**Kick-off: series reactor for power factor cabinets**

Our cabinet-building customers need a three-phase dry iron-core series reactor, wired ahead of one capacitor step. It must limit inrush and keep the step from resonating with supply harmonics. We expect 10,000 a year.

**Electrical**
- Supply 400 V, 50 Hz; capacitor 30 kvar, rated at 480 V. Reactance: 7% of the capacitor's, inductance within 5% on each phase.
- Continuous duty at the capacitor's rated current. At 1.6 times that, at least 95% of the inductance must remain.
- Loss at most 100 W. Winding rise at most 80 K in 40 °C air, in a vented cabinet that can be damp.
- 3 kV for one minute, winding to frame. From bare live metal to earth: 5.5 mm clearance, 6.3 mm creepage.
- A contact that opens on overheating, for a 250 V contactor circuit with wires up to 4 mm².

**Fit**
- Within 250 mm wide, 205 mm deep and 200 mm high; at most 20 kg.
- Upright on a flat plate with M8 screws at 172 x 105 mm.
- M8 cable lugs, all at the front: supply from above, capacitor from below. M5 ring terminal for earth, reachable with the unit mounted.
- Lifted by two hooks, 10 mm thick at most. Allow a jerk of twice the weight, also when the cabinet is moved with the unit inside.

**Cost**
Factory cost at most €140, copper included.

**Means**
We are a mid-sized transformer and choke works with winding, presses, brazing, varnishing, painting, machining and a test bay. Regular suppliers cover castings, plastics, extrusions, turned parts, sheet metal, insulation, cable and fasteners.

**Design reasoning**

## What 7% means in numbers

The capacitor's reactance is 480² / 30,000 = 7.68 Ω. Seven per cent is 0.538 Ω, or 1.71 mH at 50 Hz. Rated current is 30,000 / (√3 × 480) = 36 A, which puts 19.4 V across each coil.

Other load cases:
- Flux at 1.6 times rated current, 58 A.
- Magnetic pull across the gaps, 100 times a second.
- Lifting: 18 kg with a jerk of twice the weight is about 360 N, or 180 N an ear.

## One core for three phases

| Choice | Alternative | Why it loses |
|---|---|---|
| Three limbs between two common yokes | Three air coils | With the same strip, a compact 1.71 mH coil needs about 116 turns, 54 m of strip and 100 W. Three lose 300 W |
| | Three single-phase shell cores | A 61 mm coil plus two 17.5 mm return legs is 96 mm wide; three take 288 mm, over the 250 allowed |
| Four gaps of 0.9 mm a limb | One gap of 3.6 mm | Fringing flux spreads about one gap length. The copper is 2.75 mm from the limb's side |
| Flat tie plates inside the bobbins | M6 rods between the coils | Coils are 9 mm apart, so a rod leaves 1.5 mm a side |
| Non-oriented steel | Grain-oriented steel | The gaps set the inductance, and iron loss is only about 15 W (11 kg at 1.4 W/kg); the dearer steel buys little, and the cost limit decides |

## Turns, iron and gaps

A limb block is 34.5 x 64 mm, or 2,208 mm². I want about 0.9 T at rated current, which takes 44 turns. Supply from above and capacitor from below call for an odd number of layers, so I take three layers of 15, 45 turns in all. The peak is then 1.71 mH × 36 A × √2 / (45 × 2,208 mm²) = 0.88 T.

Four gaps total 3.6 mm. Without fringing, µ0N²A/g gives 1.56 mH. Fringing should lift this to about 1.75 mH, an estimate still to be tested. Each gap is a 0.8 mm spacer with two glue lines. The top spacers are picked from 0.5 to 1.2 mm to bring the unit to 1.71 mH.

## Winding and its heat

The strip is 5.6 x 3 mm with rounded corners, 16.3 mm², so it runs at 2.2 A/mm². A mean turn is 274 mm, so a coil has 12.3 m and about 17.4 mΩ hot. Three coils lose 68 W.

Fifteen turns on a helix take 16 pitches of 6.1 mm, 97.6 mm, in 99.5 mm between the flanges. Sticks hold 8 mm air ducts open at front and rear. Slots in the flanges let air through.

A 120 °C thermal switch lies against the middle coil, which has a warm neighbour on both sides. It is wired to a two-pole block on the front top clamp.

## Holding the gaps shut

Pull in one limb at 1.6 times rated current is B²A/2µ0 = 1.7 kN at its peak. The three phases together give a steady 2.6 kN. Hard spacers carry it, and six tie plates hold the yokes to the limbs. A press applies 3 kN while the nuts are tightened.

The tie plates are stainless, since magnetic steel would carry flux past the gaps. Their upper holes are slots, with 1.75 mm each way round the bolt tube, so the top yoke can settle on whichever spacers are picked. Each bobbin has 0.6 mm of play between its barriers, still 0.3 mm with the thinnest top spacers. At drawn sizes it cannot hold a gap open, but moulding tolerance and heat growth must be worked out, and the bobbin shortened if they exceed the play.

## Bolts that must not become a turn

Two bolts and two clamps could form a closed turn round limb flux. Glass tubes keep the bolts off the sheets, and an insulating washer under every rear washer opens the loop. The tubes are 72 mm long in a 74 mm grip, so they never take the clamping force.

The rear foot still needs earthing. Three copper straps, 30 mm² in all, run under the lower yoke, where they enclose no iron with the mounting plate. Bare tie plates carry the bond up to the top clamps. The M5 earth screw is on the front foot, midway between two coils, where a long screwdriver reaches it.

## Pieces, materials and processes

| Piece | Material | Process | What it asks of the shape |
|---|---|---|---|
| Yokes, limb blocks | M400-50A, 0.5 mm | Stamped and stacked; yokes welded, blocks bonded | Plain outlines: a unit takes about 1,400 sheets |
| Gap spacers, barriers | G10 laminate | Sawn | Stock thickness, rectangles |
| Tie plates | Stainless 304, 1.5 mm | Stamped | Flat, holes well inside the edge |
| Feet | DC01, 2.5 mm | Progressive die, painted | One bend, holes clear of it |
| Top clamps | DC01, 3 mm | Stamped, tapped, painted | Flat |
| Earth straps | Copper ETP, 0.5 mm | Progressive die, tinned | Bend radius of two thicknesses |
| Bolt tubes, duct sticks | Filament-wound and pultruded GRP | Sawn | Stock sections |
| Bobbins | PBT-GF30 V0 | Injection moulded, two slides | Draft, even walls, open slots |
| Coils, layer papers | Enamelled copper, aramid | Wound, impregnated | Rounded corners |
| Lugs | Copper ETP, 2 mm | Stamped, brazed on | Flat palm and tongue |
| Earth tag | Brass C260 | Stamped, tinned | Flat, one hole |
| Labels | Polyester film | Die cut | Round corners |

The two top clamps are one part turned end for end, which puts the lifting ears on a diagonal. Both feet come from one die too. This serves the cost limit.

Bought: M6 x 90 bolts with nuts and washers, insulating washers, heat-shrink sleeves, glass tape, thermal switch with its leads, terminal block with its screw and wave washer, and the earth standoff with its screw and washers.

## Order of assembly

1. Braze the start lugs on the strip. Wind each coil on its bobbin with duct sticks and papers, and the switch in the middle coil. Braze the finish lugs and tie the leads.
2. Bond the limbs in a jig, without their top spacers. Glue the barriers to the yokes.
3. Bolt tie plates, straps and feet to the lower yoke, finger-tight.
4. Bond the limbs on, then lower the coils over limbs and tie plates.
5. Try the top yoke dry under the press, measure, and pick the top spacers.
6. Glue the spacers, add top yoke and clamps, and tighten all six nuts under 3 kN.
7. Mask palms, earth point and mounting seats; impregnate and bake.
8. Shrink the sleeves, fit terminal block and earth screw, connect the switch, test and label.

## Check against the brief

| Target | Verdict |
|---|---|
| No resonance, limited inrush | Resonance met: 50 Hz / √0.07 = 189 Hz, below the fifth harmonic's 250 Hz. Inrush not shown: 1 + 1/√0.07 = 4.8 times the normal peak would saturate the iron, so it must be worked out with saturation |
| 1.71 mH within 5% on each phase | To be tested; trimmed by the top spacers |
| 95% of inductance at 1.6 times current | To be tested. 1.40 T in the limbs, but about 1.54 T beside the yoke's middle bolt hole |
| Loss 100 W | To be tested. 68 W copper and 15 W iron, about 90 W with harmonics |
| Rise 80 K | To be tested. 40 °C air and 80 K make 120 °C, where the thermal switch opens, so the rise beside it must stay below 80 K by the switch's tolerance |
| Damp cabinet | Not shown. Varnish and paint need a damp-heat test, then 3 kV |
| 3 kV for one minute | To be tested. Bobbin walls are at least 1.6 mm |
| 5.5 mm clearance, 6.3 mm creepage | Bare lugs met, over 30 mm from the frame. End turns estimated at 7 and 7.9 mm, to be tested |
| Overheating contact | Met for the middle coil, missed for the outer two: 250 V switch, 4 mm² terminals |
| 250 x 205 x 200 mm | Met: 222 x 182 x 180, over ears, lugs and rear foot |
| 20 kg | Met: about 18 kg, of which 11 kg is iron and 5.4 kg copper |
| M8 screws at 172 x 105 | Met: slots 10 x 16 mm |
| M8 lugs, M5 earth | Met: six 8.4 mm holes, upper and lower rows in front; M5 screw |
| Lifting by two hooks | Met on paper: slots 11 x 19 mm. The 3 x 4 mm of metal above a slot, as a beam with fixed ends, sees 180 N × 11 mm / 8 / 8 mm³ = 31 MPa. When the cabinet is jerked, a foot's bend sees about 43 MPa (180 N × 18 mm over 72 mm of width). A forward jerk tips the unit: 360 N × 91 mm / 90 mm = 364 N on one foot, 87 MPa. DC01 yields at 140 MPa or more |
| 10,000 a year | Not shown. Press and winding hours for 14 million sheets and 30,000 coils must be planned |
| €140 | Not costed; materials and labour must be priced before release. Non-oriented steel, shared clamps and shared feet serve it |

Still open:
- The top spacers trim all three phases together. A difference between phases must be held by the limb jig and glue lines. If a phase still falls outside 5%, the phases with more inductance must get limb blocks with fewer sheets, and the top spacers be picked again. Grading the lower spacers wouldn't help, as the common yokes keep the total gap alike in all limbs.
- Tie plates lie 0.5 mm from the limb blocks, inside the fringing flux, so their heating needs measuring. If it breaks the loss or rise limit, they must be slit lengthwise.

Trade-offs I accept:
- The limb blocks are shut inside the bobbins and not earthed.
- The varnished unit can't be repaired and is replaced whole.

One weakness I don't accept: the switch feels only the middle coil, so a fault in an outer coil reaches it late, and by then the coil may be on fire. Before release, each outer coil must get a thermal switch of its own, in series with the first. The bobbins are all one part, so the seat is there. The path of the leads has to be worked out: each pair comes up through the 4.6 mm between flange and sleeved start lead, and the left coil's must then pass the middle coil's pair and start lead to reach the terminal block. The splices between the switches need a fixed place too, as the block has only two poles. The model doesn't have these yet: it still has only the middle coil's switch.

design.py (build123d, millimetres) builds the pieces and their assembly, and ends with product, the parts list, where each made piece names the folder of its shop programs. Its other words: joins: how the copies of a body hold; order: each copy with the way it comes from, and how far; stands: false if it is held, hung or bolted down; mounted: what a wall, door or bench holds; along: threaded on before the wire is fixed; part_of: the larger machine; yearly: how many are made in a year; spec: the ratings, loads, sizes and flows of such a product; tools: tool points with their payload; harnesses: wires and cables with their ends, holds and runs, cut to length.

FILE: design.py
"""Three-phase dry iron-core series reactor: 7 % for a 30 kvar, 480 V capacitor; 36 A, 1.71 mH."""
from math import radians, tan

from build123d import *


# Rating of each coil
AMPS, HZ, COIL_VOLTS = 36, 50, 19.4

# Core; each stack is made up to its depth under pressure, within half a sheet
LIMB, STACK, PITCH = 35, 65, 70
LIMB_X = (-PITCH, 0, PITCH)
YOKE_L = 2 * PITCH + LIMB
BLOCKS, BLOCK, BLOCK_D = 3, 34.5, STACK - 1  # square blocks, two sheets less deep than a yoke to pass the tie plates
SPACER_T, GLUE = 0.8, 0.05  # the top spacers are picked from 0.5 to 1.2 to trim the inductance
GAP = SPACER_T + 2 * GLUE  # four in a limb
WINDOW = BLOCKS * BLOCK + (BLOCKS + 1) * GAP
BARRIER_W, BARRIER_T, BARRIER_OUT = 33, 1, 3  # boards in the windows overhang the yokes, for the winding's clearance and creepage
LOW_BOLT = 20
TOP_BOLT = LOW_BOLT + WINDOW + LIMB
MID = (LOW_BOLT + TOP_BOLT) / 2
WINDOW_FLOOR, TOP = MID - WINDOW / 2, TOP_BOLT + LIMB / 2

# Frame
BOLT_HOLE, YOKE_HOLE = 8.5, 8.3
TIE_W, TIE_T = 32, 1.5
TIE_L, TIE_R = 170, 2  # the tie plates run through the bobbins from bolt to bolt
TIE_SLOT = BOLT_HOLE + 3  # their upper hole lets the top yoke be pressed down on the gaps
SHEET, BEND_R, CORNER_R = 2.5, 2.5, 4
CLAMP_IN = STACK / 2 + TIE_T
FOOT_L, FOOT_W, FOOT_H, LEG_R = 208, 30, 30, 1.5
SLOT_PITCH, SLOT_OUT, SLOT_L, SLOT_W = 172, 18, 16, 10  # for M8 mounting screws
BAR_T, BAR_H, BAR_RISE, BAR_R = 3, 27, 2, 1.5  # the bar's middle lies above the bolts
CLAMP_OUT = CLAMP_IN + BAR_T  # a foot with its earth strap is as thick as a top clamp
TUBE_D, TUBE_WALL, TUBE_L = 8, 0.8, 2 * CLAMP_OUT - 2  # tubes keep the bolts off the sheets, and end short of the washers
EAR_END, EAR_X, EAR_SLOT_L, EAR_SLOT_W = 111, 100, 19, 11

# Yoke bolts; washers are given as outside, bore, thickness
BOLT_D, BOLT_L, FLATS, HEAD_H = 6, 90, 10, 4
NUT_H = 5.2  # the nuts are at the rear
WASHER_T, SPRING_T, SPLIT = 1.6, 1.6, 0.6
WASHER, SPRING_WASHER = (18, 6.4, WASHER_T), (11.8, 6.1, SPRING_T)
INSULATOR_T = 1.5  # under all six rear washers, so that no bolt closes a turn round the iron

# Earth bond: front foot, straps, rear foot and tie plates, top clamps, all bolted together on bare metal.
# The straps pass under the lower yoke, so that they enclose no iron with the cabinet's floor
# Each yoke is earthed once: its front sheet is bare under the middle tie plate, and one seam joins all its sheets
STRAP_W, STRAP_T, STRAP_R, STRAP_Z, STRAP_H = 20, 0.5, 1, 1, 28
FOOT_IN = CLAMP_IN + STRAP_T

# Earth point: M5 screw for a ring terminal
EARTH_X = -PITCH / 2
EARTH_OUT, EARTH_THREAD = 14, 5
BOSS_D, BOSS_H = 7.1, 6  # a clinched standoff under the tag gives the screw its thread
TAG_T, TAG_W, TAG_TIP, TAG_L, TAG_HOLE = 1, 13, 9, 11, 5.3
EARTH_WASHER_T, EARTH_SPRING_T = 1, 1.2  # the terminal goes between two flat washers, under a spring washer
EARTH_WASHER, EARTH_SPRING = (10, TAG_HOLE, EARTH_WASHER_T), (9.2, 5.1, EARTH_SPRING_T)
EARTH_SCREW = (EARTH_THREAD, 10, 9.5, 3.7)  # thread, length, head across, head high

# Bobbin
DRAFT = 0.6
BOBBIN_H = WINDOW - 2 * BARRIER_T - 0.6  # trapped between the barriers, but short enough never to hold a gap open
BORE_W, BORE_D, BORE_R = BLOCK + 1.1, 2 * CLAMP_IN + 1.2, 1
FORMER_W, FORMER_D, FORMER_R = 40, 74, 3
FLANGE_W, FLANGE_D, FLANGE_T, FLANGE_R = 62, 117, 2.5, 4
LEAD_SLOT, VENT_W, VENT_X, SLOT_ROOT = 16, 7, 15, 38.75
FINGER_END = 53
RIB_T, RIB_H = 1.5, 2
SEAT_Z = 27  # ribs on the former keep the duct sticks apart, and one presses the thermal switch to the winding
COIL_Z = WINDOW_FLOOR + BARRIER_T + BOBBIN_H / 2

# Winding: three layers of strip, started at the top and finished at the bottom
STRIP_W, STRIP_T, STRIP_R = 5.6, 3, 0.8
LAYERS = 3
RINGS, TURN_PITCH, TURN_R = 16, 6.1, 1.2  # the turns lie level instead of on a helix
TURNS = LAYERS * (RINGS - 1)  # a layer's helix takes one pitch more than its turns
COIL_H = RINGS * TURN_PITCH
STICK_W, STICK_D, STICK_R, STICK_X = 5, 8, 1.5, 7  # duct sticks hold an air passage open
EYE_D, EYE_R, BUILD = FORMER_D + 2 * STICK_D, 11, 10.5
PAPER_T = 0.3  # aramid paper between the layers
LAYER_T = (BUILD - (LAYERS - 1) * PAPER_T) / LAYERS
COIL_W, COIL_D, COIL_R = FORMER_W + 2 * BUILD, EYE_D + 2 * BUILD, EYE_R + BUILD
RISER, LEAD_BEND = (EYE_D + LAYER_T) / 2, 1.5 * STRIP_T
START_Z, FINISH_Z = COIL_H / 2 + LEAD_BEND, -(COIL_H - TURN_PITCH) / 2
START_REACH, FINISH_REACH = 88, 109  # from the limb's axis to the lug's hole
BRAID_T, LOOP = 0.8, 8

# Lug for an M8 stud: hole 8.4, flat seat for a 16 mm washer
LUG_T, LUG_HOLE, PALM_W, SHOULDER, PALM_L = 2, 8.4, 17, 6, 13
TONGUE_W, LAP_AT, LUG_L, BRAZE = 12, 16, 28, 0.1  # the stripped lead is brazed flat on the tongue, under the sleeve
LEAD_UP = LUG_T + BRAZE + STRIP_T / 2  # from the lug's underside to the lead's middle
LAP_WALL, LEAD_WALL, SLEEVE_TAPER = 1.2, 1.8, 8  # a sleeve's wall thickens as it shrinks
START_LUG = Pos(0, -START_REACH, START_Z - LEAD_UP)
FINISH_LUG = Pos(0, -FINISH_REACH, FINISH_Z) * Rot(0, -90, 0) * Pos(0, 0, -LEAD_UP)

# Terminal block and thermal switch
TB_X, TB_PITCH, TB_POLE, TB_H, TB_D = PITCH / 2, 13, 11.5, 23.5, 16.5
TOWER_D, TOWER_BORE, TOWER_H, TOWER_PITCH = 8, 5.5, 6, 12
ENTRY, ENTRY_OUT, INSERT_W, INSERT_L, TB_THREAD = 4.5, 8, 7, 18, 3
BLOCK_SCREW = (TB_THREAD, 20, 5.6, 2.4)
WAVE_WASHER = (7, 3.2, 0.5)  # locks the block's screw against the hum
CLAMP_SCREW_D, CLAMP_SCREW_H = 5, 4
STRIPPED = 5  # bare end of a lead, under its clamping screw
SWITCH_W, SWITCH_T, SWITCH_L = 8, 4, 20  # over its insulating sleeve

# Labels: length, width, x, y
FILM, LABEL_R = 0.2, 1.5
RATING, WARNING, CODE = (88, 43, 0, 0), (40, 57, -66, 4), (29, 13, 72, 26)

BASE = (Align.CENTER, Align.CENTER, Align.MIN)


def make_yoke():
    with BuildPart() as yoke:
        with BuildSketch(Plane.XZ):
            Rectangle(YOKE_L, LIMB)
            with GridLocations(PITCH, 0, 3, 1):
                Circle(YOKE_HOLE / 2, mode=Mode.SUBTRACT)
        extrude(amount=STACK / 2, both=True)
    return yoke.part


def make_limb_block():
    with BuildPart() as block:
        Box(BLOCK, BLOCK_D, BLOCK, align=BASE)
    return block.part


def make_gap_spacer():
    with BuildPart() as spacer:
        Box(BLOCK, BLOCK_D, SPACER_T, align=BASE)
    return spacer.part


def make_yoke_barrier():
    with BuildPart() as barrier:
        Box(BARRIER_W, STACK + 2 * BARRIER_OUT, BARRIER_T, align=BASE)
    return barrier.part


def make_tie_plate():
    with BuildPart() as plate:
        with BuildSketch():
            RectangleRounded(TIE_W, TIE_L, TIE_R)
            with Locations((0, LOW_BOLT - MID)):
                Circle(BOLT_HOLE / 2, mode=Mode.SUBTRACT)
            with Locations((0, TOP_BOLT - MID)):
                SlotOverall(TIE_SLOT, BOLT_HOLE, rotation=90, mode=Mode.SUBTRACT)
        extrude(amount=TIE_T)
    return plate.part


def make_earth_strap():
    """A U whose legs are clamped between the tie plates and the feet, one at each lower bolt."""
    with BuildPart() as strap:
        with BuildSketch(Plane.YZ) as section:
            Rectangle(2 * FOOT_IN, STRAP_H, align=(Align.CENTER, Align.MIN))
            with Locations((0, STRAP_T)):
                Rectangle(2 * CLAMP_IN, STRAP_H, align=(Align.CENTER, Align.MIN), mode=Mode.SUBTRACT)
            fillet(section.vertices().group_by(Axis.Y)[1], STRAP_R)
            fillet(section.vertices().group_by(Axis.Y)[0], STRAP_R + STRAP_T)
        extrude(amount=STRAP_W / 2, both=True)
        with Locations((0, 0, LOW_BOLT - STRAP_Z)):
            Cylinder(BOLT_HOLE / 2, 2 * CLAMP_OUT, rotation=(90, 0, 0), mode=Mode.SUBTRACT)
    return strap.part


def make_foot():
    """The leg's back lies on y = 0 and the toe points to -y. Only the front foot gets an earth boss."""
    with BuildPart() as foot:
        with BuildSketch(Plane.YZ) as angle:
            Polygon((0, 0), (0, FOOT_H), (-SHEET, FOOT_H), (-SHEET, SHEET), (-FOOT_W, SHEET), (-FOOT_W, 0), align=None)
            fillet(angle.vertices().sort_by_distance((0, 0))[0], BEND_R + SHEET)
            fillet(angle.vertices().sort_by_distance((-SHEET, SHEET))[0], BEND_R)
        extrude(amount=FOOT_L / 2, both=True)
        fillet(foot.edges().filter_by(Axis.Z).group_by(Axis.Y)[0], CORNER_R)
        fillet(foot.edges().filter_by(Axis.Y).group_by(Axis.Z)[-1], LEG_R)
        with BuildSketch():
            with Locations((-SLOT_PITCH / 2, -SLOT_OUT), (SLOT_PITCH / 2, -SLOT_OUT)):
                SlotOverall(SLOT_L, SLOT_W, rotation=90)
            with Locations((EARTH_X, -EARTH_OUT)):
                Circle(BOSS_D / 2)
        extrude(amount=SHEET, mode=Mode.SUBTRACT)
        with BuildSketch(Plane.XZ):
            with Locations(*[(x, LOW_BOLT) for x in LIMB_X]):
                Circle(BOLT_HOLE / 2)
        extrude(amount=SHEET, mode=Mode.SUBTRACT)
    return foot.part


def make_top_clamp():
    """A flat bar with a lifting ear at one end and a tapped hole, which only the front bar uses, for the terminal block."""
    with BuildPart() as bar:
        with BuildSketch() as outline:
            with Locations((-EAR_END, BAR_RISE)):
                Rectangle(EAR_END + YOKE_L / 2, BAR_H, align=(Align.MIN, Align.CENTER))
            fillet(outline.vertices().group_by(Axis.X)[0], CORNER_R)
            fillet(outline.vertices().group_by(Axis.X)[-1], BAR_R)
            with GridLocations(PITCH, 0, 3, 1):
                Circle(BOLT_HOLE / 2, mode=Mode.SUBTRACT)
            with Locations((-EAR_X, BAR_RISE)):
                SlotOverall(EAR_SLOT_L, EAR_SLOT_W, rotation=90, mode=Mode.SUBTRACT)
            with Locations((TB_X, BAR_RISE)):
                Circle(TB_THREAD / 2, mode=Mode.SUBTRACT)
        extrude(amount=BAR_T)
    return bar.part


def make_bobbin():
    slope, half = tan(radians(DRAFT)), BOBBIN_H / 2
    with BuildPart() as bobbin:
        # Flange: a slot for the lead and two vents at each end
        with BuildSketch(Plane.XY.offset(half)) as flange:
            RectangleRounded(FLANGE_W, FLANGE_D, FLANGE_R)
            with GridLocations(0, FLANGE_D, 1, 2):
                Rectangle(2 * VENT_X, FLANGE_D - 2 * FINGER_END, mode=Mode.SUBTRACT)
                RectangleRounded(LEAD_SLOT, FLANGE_D - 2 * SLOT_ROOT, 1, mode=Mode.SUBTRACT)
            with GridLocations(2 * VENT_X, FLANGE_D, 2, 2):
                RectangleRounded(VENT_W, FLANGE_D - 2 * SLOT_ROOT, 1, mode=Mode.SUBTRACT)
        extrude(amount=-FLANGE_T)
        # Its inner face is drafted toward both sides
        with BuildSketch(Plane.XZ):
            with Locations((-FLANGE_W / 2, half - FLANGE_T), (FLANGE_W / 2, half - FLANGE_T)):
                Polygon((-FLANGE_W / 2, 0), (FLANGE_W / 2, 0), (0, slope * FLANGE_W / 2), align=None)
        extrude(amount=FLANGE_D / 2, both=True, mode=Mode.SUBTRACT)
        # Ribs beside the yoke and along the fingers
        rib_y, finger_x = SLOT_ROOT - RIB_T, (LEAD_SLOT / 2 + VENT_X - VENT_W / 2) / 2
        with BuildSketch(Plane.XY.offset(half)):
            with GridLocations(0, 2 * rib_y, 1, 2):
                Rectangle(FLANGE_W - 1, RIB_T)
            for x, end in ((finger_x, FINGER_END - 1), (VENT_X + VENT_W / 2 + RIB_T, FLANGE_D / 2 - 2)):
                with GridLocations(2 * x, end + rib_y, 2, 2):
                    Rectangle(RIB_T, end - rib_y)
        extrude(amount=RIB_H)
        # Former, crowned front and rear for draft
        with BuildSketch() as former:
            w, d = FORMER_W / 2, FORMER_D / 2
            side = d - w * slope
            Polygon((w, side), (0, d), (-w, side), (-w, -side), (0, -d), (w, -side), align=None)
            fillet([v for v in former.vertices() if abs(v.X) > 1], FORMER_R)
        extrude(amount=half)
        # Seat between the duct sticks, front and rear
        with BuildSketch(Plane.XY.offset(SEAT_Z)):
            RectangleRounded(2 * STICK_X - STICK_W - 0.2, EYE_D - 2 * SWITCH_T, 1)
        extrude(amount=RIB_T / 2, both=True)
        with BuildSketch():
            RectangleRounded(BORE_W, BORE_D, BORE_R)
        extrude(amount=half, taper=-DRAFT, mode=Mode.SUBTRACT)
        mirror(about=Plane.XY)
    return bobbin.part


def make_layer_paper(layer):
    """It lies on that layer, and stops a turn short of the end where the strip crosses to the next."""
    with BuildPart() as paper:
        with BuildSketch(Plane.XY.offset(TURN_PITCH / 2 * (1 if layer % 2 else -1))):
            out = layer * (LAYER_T + PAPER_T)
            for grown, mode in ((out, Mode.ADD), (out - PAPER_T, Mode.SUBTRACT)):
                RectangleRounded(FORMER_W + 2 * grown, EYE_D + 2 * grown, EYE_R + grown, mode=mode)
        extrude(amount=(COIL_H - TURN_PITCH) / 2, both=True)
    return paper.part


def make_inner_paper():
    return make_layer_paper(1)


def make_outer_paper():
    return make_layer_paper(2)


def make_coil():
    papers = [make_inner_paper(), make_outer_paper()]
    with BuildPart() as turn:
        with BuildSketch():
            RectangleRounded(COIL_W, COIL_D, COIL_R)
        extrude(amount=TURN_PITCH / 2, both=True)
        fillet(turn.edges().filter_by(Plane.XY), TURN_R)
    with BuildPart() as coil:
        with Locations(*[(0, 0, FINISH_Z + i * TURN_PITCH) for i in range(RINGS)]):
            add(turn.part)
        with BuildSketch():
            RectangleRounded(FORMER_W, EYE_D, EYE_R)
        extrude(amount=COIL_H / 2, both=True, mode=Mode.SUBTRACT)
        add(papers, mode=Mode.SUBTRACT)
        # Start lead: up from the inner layer, then forward, lying flat
        # It leaves the first turn in an edgewise bend of two widths' radius, within that layer
        root = COIL_H / 2 - TURN_PITCH
        with BuildLine(Plane.YZ):
            FilletPolyline((-RISER, root), (-RISER, START_Z), (LAP_AT - START_REACH, START_Z), radius=LEAD_BEND)
        with BuildSketch(Plane((0, -RISER, root))):
            RectangleRounded(STRIP_W, STRIP_T, STRIP_R)
        sweep()
        # Finish lead: forward from the last turn, on edge; its bend out of the turn is drawn square
        with BuildSketch(Plane.XZ.offset(COIL_D / 2 - STRIP_T)):
            with Locations((0, FINISH_Z)):
                RectangleRounded(STRIP_T, STRIP_W, STRIP_R)
        extrude(amount=FINISH_REACH - LAP_AT - COIL_D / 2 + STRIP_T)
    return coil.part


def make_duct_stick():
    with BuildPart() as stick:
        with BuildSketch():
            RectangleRounded(STICK_W, STICK_D, STICK_R)
        extrude(amount=COIL_H / 2, both=True)
    return stick.part


def make_lug():
    """The hole is the origin and the tongue lies toward +y."""
    with BuildPart() as lug:
        with BuildSketch() as outline:
            w, n = PALM_W / 2, TONGUE_W / 2
            Polygon((w, 0), (w, SHOULDER), (n, LAP_AT), (n, LUG_L), (-n, LUG_L), (-n, LAP_AT), (-w, SHOULDER), (-w, 0), align=None)
            fillet([v for v in outline.vertices() if v.Y > 0], LUG_T)
            Circle(w)
            Circle(LUG_HOLE / 2, mode=Mode.SUBTRACT)
        extrude(amount=LUG_T)
    return lug.part


def make_sleeve(end, bent=False):
    """Heat-shrink tube as shrunk on tongue and lead, in the lug's coordinates."""
    # A section of its bore: half widths below and at the top, heights of its floor, shoulder and top, wall
    w, n, top = STRIP_W / 2, TONGUE_W / 2, LEAD_UP + STRIP_T / 2
    flare = (PALM_W / 2 - n) * (LAP_AT - PALM_L) / (LAP_AT - SHOULDER)
    mouth = (n + flare, n, 0, LUG_T, LUG_T + BRAZE, LAP_WALL)
    lap = (n, w, 0, LUG_T, top, LAP_WALL)
    lead = (w, w - STRIP_R / 2, top - STRIP_T, top - STRIP_R / 2, top, LEAD_WALL)
    sections = [(PALM_L, *mouth), (LAP_AT, *lap), (LUG_L, *lap), (LUG_L + SLEEVE_TAPER, *lead), (end, *lead)]
    with BuildPart() as sleeve:
        for mode in (Mode.ADD, Mode.SUBTRACT):
            for y, a, b, floor, shoulder, roof, wall in sections:
                with BuildSketch(Plane.XZ.offset(-y)):
                    Polygon((a, floor), (a, shoulder), (b, roof), (-b, roof), (-a, shoulder), (-a, floor), align=None)
                    if mode == Mode.ADD:
                        offset(amount=wall)
            loft(ruled=True, mode=mode)
        if bent:  # on round the start lead's bend, down to the winding
            revolve(sleeve.faces().sort_by(Axis.Y)[-1], Axis((0, end, LEAD_UP - LEAD_BEND), (-1, 0, 0)), 90)
    return sleeve.part


def make_braid(height):
    """Glass braid lying round the coil; z = 0 is the middle of the last turn."""
    with BuildPart() as braid:
        with BuildSketch():
            RectangleRounded(COIL_W + 2 * BRAID_T, COIL_D + 2 * BRAID_T, COIL_R + BRAID_T)
            RectangleRounded(COIL_W, COIL_D, COIL_R, mode=Mode.SUBTRACT)
        extrude(amount=height / 2, both=True)
    return braid.part


def make_lead_tie():
    """A loop round the finish lead, which pulls it back along the winding."""
    # The tape's two strands are drawn as one band, without the tail that is tucked under the turns
    p, side, braid = TURN_PITCH, COIL_W / 2 + 1, make_braid(4 * TURN_PITCH)
    with BuildPart() as tie:
        with BuildSketch(Plane.XZ.offset(COIL_R - COIL_D / 2)):
            Polygon((-LOOP, -p / 2 - 1), (LOOP, -p / 2 - 1), (side, p), (side, 1.5 * p), (-LOOP / 2, 1.5 * p), (-LOOP, p), align=None)
            RectangleRounded(STRIP_T + 0.2, STRIP_W + 0.2, STRIP_R, mode=Mode.SUBTRACT)
        extrude(amount=COIL_D)
        add(braid, mode=Mode.INTERSECT)
    return tie.part


def make_turn_band():
    """The left coil's last turn is taped as well, up to the tie."""
    braid = make_braid(TURN_PITCH)
    with BuildPart() as band:
        add(braid)
        with Locations((-LOOP, COIL_R - COIL_D / 2)):
            Box(COIL_W, COIL_D, 2 * TURN_PITCH, align=(Align.MIN, Align.MAX, Align.CENTER), mode=Mode.SUBTRACT)
    return band.part


def make_ring(outside, bore, height, split=0):
    with BuildPart() as ring:
        with BuildSketch():
            Circle(outside / 2)
            Circle(bore / 2, mode=Mode.SUBTRACT)
            if split:
                Rectangle(outside, split, align=(Align.MIN, Align.CENTER), mode=Mode.SUBTRACT)
        extrude(amount=height)
    return ring.part


def make_bolt_tube():
    return make_ring(TUBE_D, TUBE_D - 2 * TUBE_WALL, TUBE_L)


def make_hexagon(flats, height, bore=0, shank=None):
    """A nut with its bore, or a bolt with its shank (diameter, length)."""
    with BuildPart() as hexagon:
        Cylinder(flats / 3 ** 0.5, height, align=BASE)
        chamfer(hexagon.edges().filter_by(GeomType.CIRCLE), 0.6)
        with BuildSketch():
            RegularPolygon(flats / 2, 6, major_radius=False)
        extrude(amount=height, mode=Mode.INTERSECT)
        if bore:
            Hole(bore / 2)
        if shank:
            with BuildSketch():
                Circle(shank[0] / 2)
            extrude(amount=-shank[1])
    return hexagon.part


def make_pan_screw(d, length, head_d, head_h):
    with BuildPart() as screw:
        Cylinder(head_d / 2, head_h, align=BASE)
        fillet(screw.edges().sort_by(Axis.Z)[-1], head_h / 2)
        with BuildSketch(Plane.XY.offset(head_h)):
            Rectangle(d, d / 5)
            Rectangle(d / 5, d)
        extrude(amount=-head_h / 2, mode=Mode.SUBTRACT)
        with BuildSketch():
            Circle(d / 2)
        extrude(amount=-length)
    return screw.part


def make_earth_tag():
    with BuildPart() as tag:
        with BuildSketch():
            with BuildLine():
                eye, tip = CenterArc((0, 0), TAG_W / 2, 0, 180), CenterArc((0, -TAG_L), TAG_TIP / 2, 180, 180)
                Line(eye @ 1, tip @ 0)
                Line(tip @ 1, eye @ 0)
            make_face()
            Circle(TAG_HOLE / 2, mode=Mode.SUBTRACT)
        extrude(amount=TAG_T)
    return tag.part


def make_terminal_block():
    """Its back lies on z = 0; the wires enter along y."""
    with BuildPart() as block:
        with BuildSketch():
            with GridLocations(TB_PITCH, 0, 2, 1):
                RectangleRounded(TB_POLE, TB_H, 0.8)
        extrude(amount=TB_D)
        Box(TB_PITCH, TOWER_PITCH, TB_D, align=BASE)
        Hole(TB_THREAD / 2 + 0.2)
        with Locations((0, 0, TB_D)), GridLocations(TB_PITCH, TOWER_PITCH, 2, 2):
            Cylinder(TOWER_D / 2, TOWER_H, align=BASE)
        with Locations((0, 0, ENTRY_OUT)):
            with GridLocations(TB_PITCH, TOWER_PITCH, 2, 2):
                Cylinder(TOWER_BORE / 2, TB_D + TOWER_H, align=BASE, mode=Mode.SUBTRACT)
            with GridLocations(TB_PITCH, 0, 2, 1):
                Box(ENTRY, TB_H, ENTRY, mode=Mode.SUBTRACT)
                Box(INSERT_W, INSERT_L, INSERT_W, mode=Mode.SUBTRACT)
    return block.part


def make_block_contact():
    """One pole's brass tunnel with its two clamping screws."""
    with BuildPart() as contact:
        Box(INSERT_W, INSERT_L, INSERT_W)
        with Locations((0, 0, INSERT_W / 2)), GridLocations(0, TOWER_PITCH, 1, 2):
            Cylinder(CLAMP_SCREW_D / 2, CLAMP_SCREW_H, align=BASE)
            with Locations((0, 0, CLAMP_SCREW_H)):
                Box(CLAMP_SCREW_D, 0.8, CLAMP_SCREW_H / 2, mode=Mode.SUBTRACT)
        Cylinder(ENTRY / 2, INSERT_L, rotation=(90, 0, 0), mode=Mode.SUBTRACT)
    return contact.part


def make_thermal_switch():
    with BuildPart() as switch:
        with BuildSketch():
            RectangleRounded(SWITCH_W, SWITCH_T, 1)
        extrude(amount=-SWITCH_L)
    return switch.part


def make_label(size):
    with BuildPart() as label:
        with BuildSketch():
            RectangleRounded(size[0], size[1], LABEL_R)
        extrude(amount=FILM)
    return label.part


def make_rating_label():
    return make_label(RATING)


def make_warning_label():
    return make_label(WARNING)


def make_code_label():
    return make_label(CODE)


# Places
SIDES = (Rot(0, 0, 0), Rot(0, 0, 180))  # front, rear
BOLTS = [(x, z) for z in (LOW_BOLT, TOP_BOLT) for x in LIMB_X]
FRONT_SEATS = [(x, z, CLAMP_OUT, -1) for x, z in BOLTS]
REAR_SEATS = [(x, z, CLAMP_OUT + INSULATOR_T, 1) for x, z in BOLTS]
GAP_Z = [WINDOW_FLOOR + i * (BLOCK + GAP) for i in range(BLOCKS + 1)]
BARRIER_Z = (WINDOW_FLOOR, WINDOW_FLOOR + WINDOW - BARRIER_T)
COILS = [Pos(x, 0, COIL_Z) for x in LIMB_X]
EARTH = Pos(EARTH_X, -FOOT_IN - EARTH_OUT, 0)
ON_TAG = EARTH * Pos(0, 0, BOSS_H + TAG_T)
SWITCH_AT = (0, (SWITCH_T - EYE_D) / 2, COIL_Z + SEAT_Z + SWITCH_L / 2)
TB_Z = TOP_BOLT + BAR_RISE


def facing(x, z, out, side=-1):
    """A place `out` from the core's middle plane, its z pointing to the front (-1) or the rear (1)."""
    return Location((x, side * out, z), (-90 * side, 0, 0))


if __name__ == "__main__":
    yoke, block, spacer, barrier = make_yoke(), make_limb_block(), make_gap_spacer(), make_yoke_barrier()
    tie_plate, strap, foot, top_clamp = make_tie_plate(), make_earth_strap(), make_foot(), make_top_clamp()
    bobbin, coil, stick, lug, lead_tie = make_bobbin(), make_coil(), make_duct_stick(), make_lug(), make_lead_tie()
    start_sleeve = make_sleeve(START_REACH - RISER - LEAD_BEND, bent=True)
    finish_sleeve = make_sleeve(FINISH_REACH - COIL_D / 2 - BRAID_T)
    bolt, nut = make_hexagon(FLATS, HEAD_H, shank=(BOLT_D, BOLT_L)), make_hexagon(FLATS, NUT_H, bore=BOLT_D)
    washer, spring_washer = make_ring(*WASHER), make_ring(*SPRING_WASHER, SPLIT)
    inner_paper, outer_paper, contact = make_inner_paper(), make_outer_paper(), make_block_contact()
    tube, insulator = make_bolt_tube(), make_ring(*WASHER[:2], INSULATOR_T)
    assembly = Compound(children=[
        *[Pos(0, 0, z) * yoke for z in (LOW_BOLT, TOP_BOLT)],  # Yoke
        *[Pos(x, 0, z) * barrier for z in BARRIER_Z for x in (-PITCH / 2, PITCH / 2)],  # Yoke barrier
        *[Pos(x, 0, z + GAP) * block for z in GAP_Z[:-1] for x in LIMB_X],  # Limb block
        *[Pos(x, 0, z + GLUE) * spacer for z in GAP_Z for x in LIMB_X],  # Gap spacer
        *[side * facing(x, MID, STACK / 2) * tie_plate for side in SIDES for x in LIMB_X],  # Tie plate
        *[Pos(x, 0, STRAP_Z) * strap for x in LIMB_X],  # Earth strap
        *[side * Pos(0, -FOOT_IN, 0) * foot for side in SIDES],  # Foot
        *[side * facing(0, TOP_BOLT, CLAMP_IN) * top_clamp for side in SIDES],  # Top clamp
        *[facing(x, z, -TUBE_L / 2) * tube for x, z in BOLTS],  # Bolt tube
        *[facing(x, z, CLAMP_OUT, 1) * insulator for x, z in BOLTS],  # Insulating washer
        *[facing(*seat) * washer for seat in FRONT_SEATS + REAR_SEATS],  # Washer
        *[facing(*seat) * Pos(0, 0, WASHER_T) * spring_washer for seat in FRONT_SEATS + REAR_SEATS],  # Spring washer
        *[facing(*seat) * Pos(0, 0, WASHER_T + SPRING_T) * bolt for seat in FRONT_SEATS],  # Yoke bolt
        *[facing(*seat) * Pos(0, 0, WASHER_T + SPRING_T) * nut for seat in REAR_SEATS],  # Nut
        *[place * bobbin for place in COILS],  # Bobbin
        *[place * side * Pos(x, (STICK_D - EYE_D) / 2, 0) * stick for place in COILS for side in SIDES for x in (-STICK_X, STICK_X)],  # Duct stick
        *[place * coil for place in COILS],  # Coil
        *[place * inner_paper for place in COILS],  # Inner paper
        *[place * outer_paper for place in COILS],  # Outer paper
        *[place * end * lug for place in COILS for end in (START_LUG, FINISH_LUG)],  # Lug
        *[place * START_LUG * start_sleeve for place in COILS],  # Start sleeve
        *[place * FINISH_LUG * finish_sleeve for place in COILS],  # Finish sleeve
        *[place * Pos(0, 0, FINISH_Z) * lead_tie for place in COILS],  # Lead tie
        COILS[0] * Pos(0, 0, FINISH_Z) * make_turn_band(),  # Turn band-1
        Pos(SWITCH_AT) * make_thermal_switch(),  # Thermal switch-1
        facing(TB_X, TB_Z, CLAMP_OUT) * make_terminal_block(),  # Terminal block-1
        *[facing(TB_X + side * TB_PITCH / 2, TB_Z, CLAMP_OUT + ENTRY_OUT) * contact for side in (-1, 1)],  # Block contact
        facing(TB_X, TB_Z, CLAMP_OUT + TB_D) * make_ring(*WAVE_WASHER),  # Wave washer-1
        facing(TB_X, TB_Z, CLAMP_OUT + TB_D + WAVE_WASHER[2]) * make_pan_screw(*BLOCK_SCREW),  # Block screw-1
        EARTH * make_ring(BOSS_D, EARTH_THREAD, BOSS_H),  # Earth boss-1
        EARTH * Pos(0, 0, BOSS_H) * make_earth_tag(),  # Earth tag-1
        *[ON_TAG * Pos(0, 0, i * EARTH_WASHER_T) * make_ring(*EARTH_WASHER) for i in range(2)],  # Earth washer
        ON_TAG * Pos(0, 0, 2 * EARTH_WASHER_T) * make_ring(*EARTH_SPRING, SPLIT),  # Earth spring washer-1
        ON_TAG * Pos(0, 0, 2 * EARTH_WASHER_T + EARTH_SPRING_T) * make_pan_screw(*EARTH_SCREW),  # Earth screw-1
        Pos(*RATING[2:], TOP) * make_rating_label(),  # Rating label-1
        Pos(*WARNING[2:], TOP) * make_warning_label(),  # Warning label-1
        Pos(*CODE[2:], TOP) * make_code_label(),  # Code label-1
    ])


def made(folder, material, finish):
    return {"folder": folder, "material": material, "finish": finish}


def bought(name, material, finish):
    return {"bought": name, "material": material, "finish": finish}


def copies(piece, *numbers):
    return [f"{piece}-{n}" for n in numbers]


def put(names, way, travel):
    return {"put": names, "from": way, "travel": travel}


def laid(name, how):
    return {"put": [name], "in_place": how}


UP, DOWN, FRONT, REAR = [0, 0, 1], [0, 0, -1], [0, -1, 0], [0, 1, 0]
PHASES = (1, 2, 3)


def strip_steps(n):
    """The start lug is brazed on before the strip is wound, away from bobbin and papers."""
    return [{"put": [f"Coil-{n}"]}, put([f"Lug-{2 * n - 1}"], FRONT, 20)]


def winding_steps(n):
    return [{"put": [f"Bobbin-{n}"]},
            put(copies("Duct stick", 4 * n - 3, 4 * n - 2), FRONT, 30), put(copies("Duct stick", 4 * n - 1, 4 * n), REAR, 30),
            *([put(["Thermal switch-1"], FRONT, 30)] if n == 2 else []),
            # The papers are wound in between the layers, not after the coil
            *[laid(name, "wound") for name in (f"@strip {n}", f"Inner paper-{n}", f"Outer paper-{n}")],
            put([f"Lug-{2 * n}"], FRONT, 20),
            laid(f"Lead tie-{n}", "tied"),
            *([laid("Turn band-1", "wound")] if n == 1 else [])]


def limb(n):
    """Spacers and blocks from the bottom up, without the top spacer."""
    return [f"{piece}-{n + 3 * level}" for level in range(BLOCKS) for piece in ("Gap spacer", "Limb block")]


def limb_steps(n):
    """The limb is bonded in a jig that squares it."""
    return [{"put": limb(n)[:1]}, *[put([name], UP, 10) for name in limb(n)[1:]]]


def bolting_steps(*front):
    rear = [n + len(BOLTS) for n in front]
    return [put(copies("Bolt tube", *front), FRONT, 80), put(copies("Washer", *front), FRONT, 10),
            put(copies("Spring washer", *front), FRONT, 10), put(copies("Yoke bolt", *front), FRONT, 100),
            put(copies("Insulating washer", *front), REAR, 20),
            put(copies("Washer", *rear), REAR, 15), put(copies("Spring washer", *rear), REAR, 15), put(copies("Nut", *front), REAR, 15)]


def phase_joins(n):
    """Epoxy holds the limb together and the bobbin on the barriers, baked varnish the winding."""
    column = ["Yoke-1", *limb(n), f"Gap spacer-{n + 3 * BLOCKS}", "Yoke-2"]
    coil, bobbin = f"Coil-{n}", f"Bobbin-{n}"
    return [*[[a, b, "glue"] for a, b in zip(column, column[1:])],
            *[[bobbin, f"Yoke barrier-{window}", "glue"] for window in (1, 2) if window in (n - 1, n)],
            *[[stick, bobbin, "glue"] for stick in copies("Duct stick", *range(4 * n - 3, 4 * n + 1))],
            *[[f"{piece}-{n}", coil, "glue"] for piece in ("Bobbin", "Inner paper", "Outer paper")],
            # Resistance-brazed with silver-copper-phosphorus; a cooled clamp on the lead keeps the heat from the winding
            *[[lug, coil, "solder"] for lug in copies("Lug", 2 * n - 1, 2 * n)],
            [f"Start sleeve-{n}", f"Lug-{2 * n - 1}", "glue"], [f"Finish sleeve-{n}", f"Lug-{2 * n}", "glue"], [f"Lead tie-{n}", coil, "tie"]]


FEET = copies("Foot", 1, 2)
LABELS = ["Rating label-1", "Warning label-1", "Code label-1"]
BLOCK_UNIT = "two-pole screw terminal block 250 V 10 A"
product = {
    "name": "Three-phase dry iron-core series reactor",
    "yearly": 10000,
    "pieces": {
        "Yoke": made("yoke", "electrical steel M400-50A", "#33362e paint"),
        "Limb block": made("limb_block", "electrical steel M400-50A", "steel"),
        "Yoke barrier": made("yoke_barrier", "G10 laminate", "#c8c070 plastic"),
        "Gap spacer": made("gap_spacer", "G10 laminate", "#c8c070 plastic"),
        "Tie plate": made("tie_plate", "stainless steel 304", "stainless steel"),
        "Foot": made("foot", "steel DC01", "black paint"),
        "Top clamp": made("top_clamp", "steel DC01", "black paint"),
        "Earth strap": made("earth_strap", "copper ETP", "tin"),
        "Bolt tube": made("bolt_tube", "filament-wound GRP", "#c8c070 plastic"),
        "Bobbin": made("bobbin", "PBT-GF30 V0", "black plastic"),
        "Duct stick": made("duct_stick", "pultruded GRP", "#d8d090 plastic"),
        "Coil": made("coil", "copper winding", "#1b191b paint"),
        "Inner paper": made("inner_paper", "insulation winding", "#2c2a24 plastic"),
        "Outer paper": made("outer_paper", "insulation winding", "#2c2a24 plastic"),
        "Lug": made("lug", "copper ETP", "copper"),
        "Earth tag": made("earth_tag", "brass C260", "tin"),
        "Rating label": made("rating_label", "polyester film", "#ccd2d0 plastic"),
        "Warning label": made("warning_label", "polyester film", "#dcd214 plastic"),
        "Code label": made("code_label", "polyester film", "#ccd2d0 plastic"),
        "Start sleeve": bought("adhesive-lined heat-shrink tube 16/4 x 32", "rubber", "black rubber"),
        "Finish sleeve": bought("adhesive-lined heat-shrink tube 16/4 x 40", "rubber", "black rubber"),
        "Lead tie": bought("glass braid tape 6 wide, class H", "fabric", "#dcd088 plastic"),
        "Turn band": bought("glass braid tape 6 wide, class H, long", "fabric", "#dcd088 plastic"),
        "Thermal switch": bought("bimetal thermal switch 120 C, normally closed, 250 V 5 A, in a 4 kV insulating sleeve, with leads",
                                 "PBT-GF30", "white plastic"),
        "Terminal block": bought(BLOCK_UNIT, "PA6 V0", "#f57a14 plastic"),
        "Block contact": bought(BLOCK_UNIT, "brass C360", "brass"),
        "Wave washer": {"bought": "DIN137 M3"},
        "Block screw": {"bought": "ISO7045 M3x20"},
        "Yoke bolt": {"bought": "ISO4017 M6x90"},  # sold as DIN 933 at this length
        "Nut": {"bought": "ISO4032 M6"},
        "Washer": bought("ISO 7093 large washer M6", "mild steel S235", "zinc steel"),
        "Insulating washer": bought("epoxy glass washer 18 x 6.4 x 1.5", "G10 laminate", "#c8c070 plastic"),
        "Spring washer": bought("DIN 127 spring washer M6", "spring steel", "zinc steel"),
        "Earth boss": {"bought": "STANDOFF M5x6"},
        "Earth screw": {"bought": "ISO7045 M5x10"},
        "Earth washer": {"bought": "ISO7089 M5"},
        "Earth spring washer": bought("DIN 127 spring washer M5", "spring steel", "zinc steel"),
    },
    "joins": [*[join for n in PHASES for join in phase_joins(n)], ["Turn band-1", "Coil-1", "glue"],
              *[[f"Bolt tube-{n}", f"Yoke-{(n + 2) // 3}", "glue"] for n in range(1, 7)],  # by the varnish
              *[[f"Yoke barrier-{n}", f"Yoke-{(n + 1) // 2}", "glue"] for n in range(1, 5)],
              ["Earth boss-1", "Foot-1", "press"],  # it holds by a head and a clinch groove, which aren't drawn
              ["Thermal switch-1", "Coil-2", "glue"], *[[label, "Yoke-2", "glue"] for label in LABELS]],
    "order": [
        *[{"group": f"strip {n}", "steps": strip_steps(n)} for n in PHASES],
        *[{"group": f"phase {n}", "steps": winding_steps(n)} for n in PHASES],
        *[{"group": f"limb {n}", "steps": limb_steps(n)} for n in PHASES],
        {"group": "front foot", "steps": [{"put": ["Foot-1"]}, put(["Earth boss-1"], DOWN, 10)]},
        {"group": "top yoke", "steps": [{"put": ["Yoke-2"]}, put(copies("Yoke barrier", 3, 4), DOWN, 10)]},
        {"put": ["Yoke-1"]}, put(copies("Yoke barrier", 1, 2), UP, 10),
        put(copies("Tie plate", 1, 2, 3), FRONT, 20), put(copies("Tie plate", 4, 5, 6), REAR, 20),
        put(copies("Earth strap", *PHASES), DOWN, 35), put(["@front foot"], FRONT, 20), put(["Foot-2"], REAR, 20),
        *bolting_steps(1, 2, 3),  # finger-tight
        *[put([f"@limb {n}"], UP, 150) for n in PHASES],
        *[put([f"@phase {n}"], UP, 150) for n in PHASES],
        # The core is tried dry under a press, and the top spacers are picked for 1.71 mH before they are glued
        put(copies("Gap spacer", 10, 11, 12), UP, 40), put(["@top yoke"], UP, 40),
        put(["Top clamp-1"], UP, 40), put(["Top clamp-2"], UP, 40),
        *bolting_steps(4, 5, 6),  # all six nuts are tightened while the press holds the gaps shut with 3 kN
        # Here the whole unit is impregnated and baked, with palms, earth point and mounting seats masked.
        # The sleeves slide over the palms unshrunk, and are then shrunk with hot air
        *[laid(f"{end} sleeve-{n}", "threaded") for n in PHASES for end in ("Start", "Finish")],
        put(["Terminal block-1", "Block contact-1", "Block contact-2"], FRONT, 30),
        put(["Wave washer-1"], FRONT, 15), put(["Block screw-1"], FRONT, 30),
        *[put([name], UP, 12) for name in ("Earth tag-1", "Earth washer-1", "Earth washer-2", "Earth spring washer-1", "Earth screw-1")],
        put(LABELS, UP, 10),
    ],
    "harnesses": [{
        "name": "Switch leads",
        "ends": {"switch": {"on": "Thermal switch-1", "by": "lead", "at": SWITCH_AT, "out": UP, "row": [1, 0, 0], "pitch": 3},
                 **{f"pole{n}": {"on": f"Block contact-{n}", "by": "screw", "out": [0, 0, -1],
                                 "at": [TB_X + side * TB_PITCH / 2, -CLAMP_OUT - ENTRY_OUT, TB_Z - INSERT_L / 2 + STRIPPED]}
                    for n, side in ((1, -1), (2, 1))}},
        "holds": {"dab": {"by": "glue", "on": "Bobbin-2", "at": [0, -41, 142], "along": UP},  # in the flange's slot
                  "fork": {"at": [44, -61, 145], "along": [-0.3, 1, 0.2]}},
        "runs": [{"via": ["switch", 15, "dab", 81, [3, -41, 148], [13, -47, 148], [20, -63, 145], [26, -77, 140], [42, -75, 142], "fork"],
                  "cover": "sleeve", "dressed": True},
                 ["fork", 31, [34, -51, 147], "pole1"], ["fork", 24, "pole2"]],
        "wires": [["TRIP1", "switch.1", "pole1.1", "AWG22 black silicone 600 V", 1],
                  ["TRIP2", "switch.2", "pole2.1", "AWG22 black silicone 600 V", 1]],
    }],
    "stands": False, "mounted": FEET,  # bolted to the floor of the cabinet
    "part_of": "power factor correction cabinet",
    "spec": {
        # Open (IP00), insulation class B; ka is borne for one second; fuses and earth wire belong to the cabinet
        "volts": 400, "amps": AMPS, "hz": HZ, "ka": 0.9, "bil_kv": 6, "watts_lost": 90, "cooling": "AN", "ip": 0, "grams": 18000,
        "size": [222, 182, 180],
        "mates": [*[[lug, "lug M8"] for lug in copies("Lug", *range(1, 7))],
                  *[[foot, f"holes {SLOT_PITCH}"] for foot in FEET], ["Earth boss-1", "M5"]],  # the feet's holes are slots
        "loads": [{"on": f"Top clamp-{n}", "newtons": 180, "way": UP, "at": [side * EAR_X, side * CLAMP_OUT, TB_Z + EAR_SLOT_L / 2]}
                  for n, side in ((1, -1), (2, 1))],  # lifted by its ears, with a jerk of twice its weight
        "swap": {"pull": UP, "grip": "Top clamp-1", "live": False, "tools": True,
                 "release": "six lug bolts, two control wires, the earth screw and four foot screws"},
    },
}
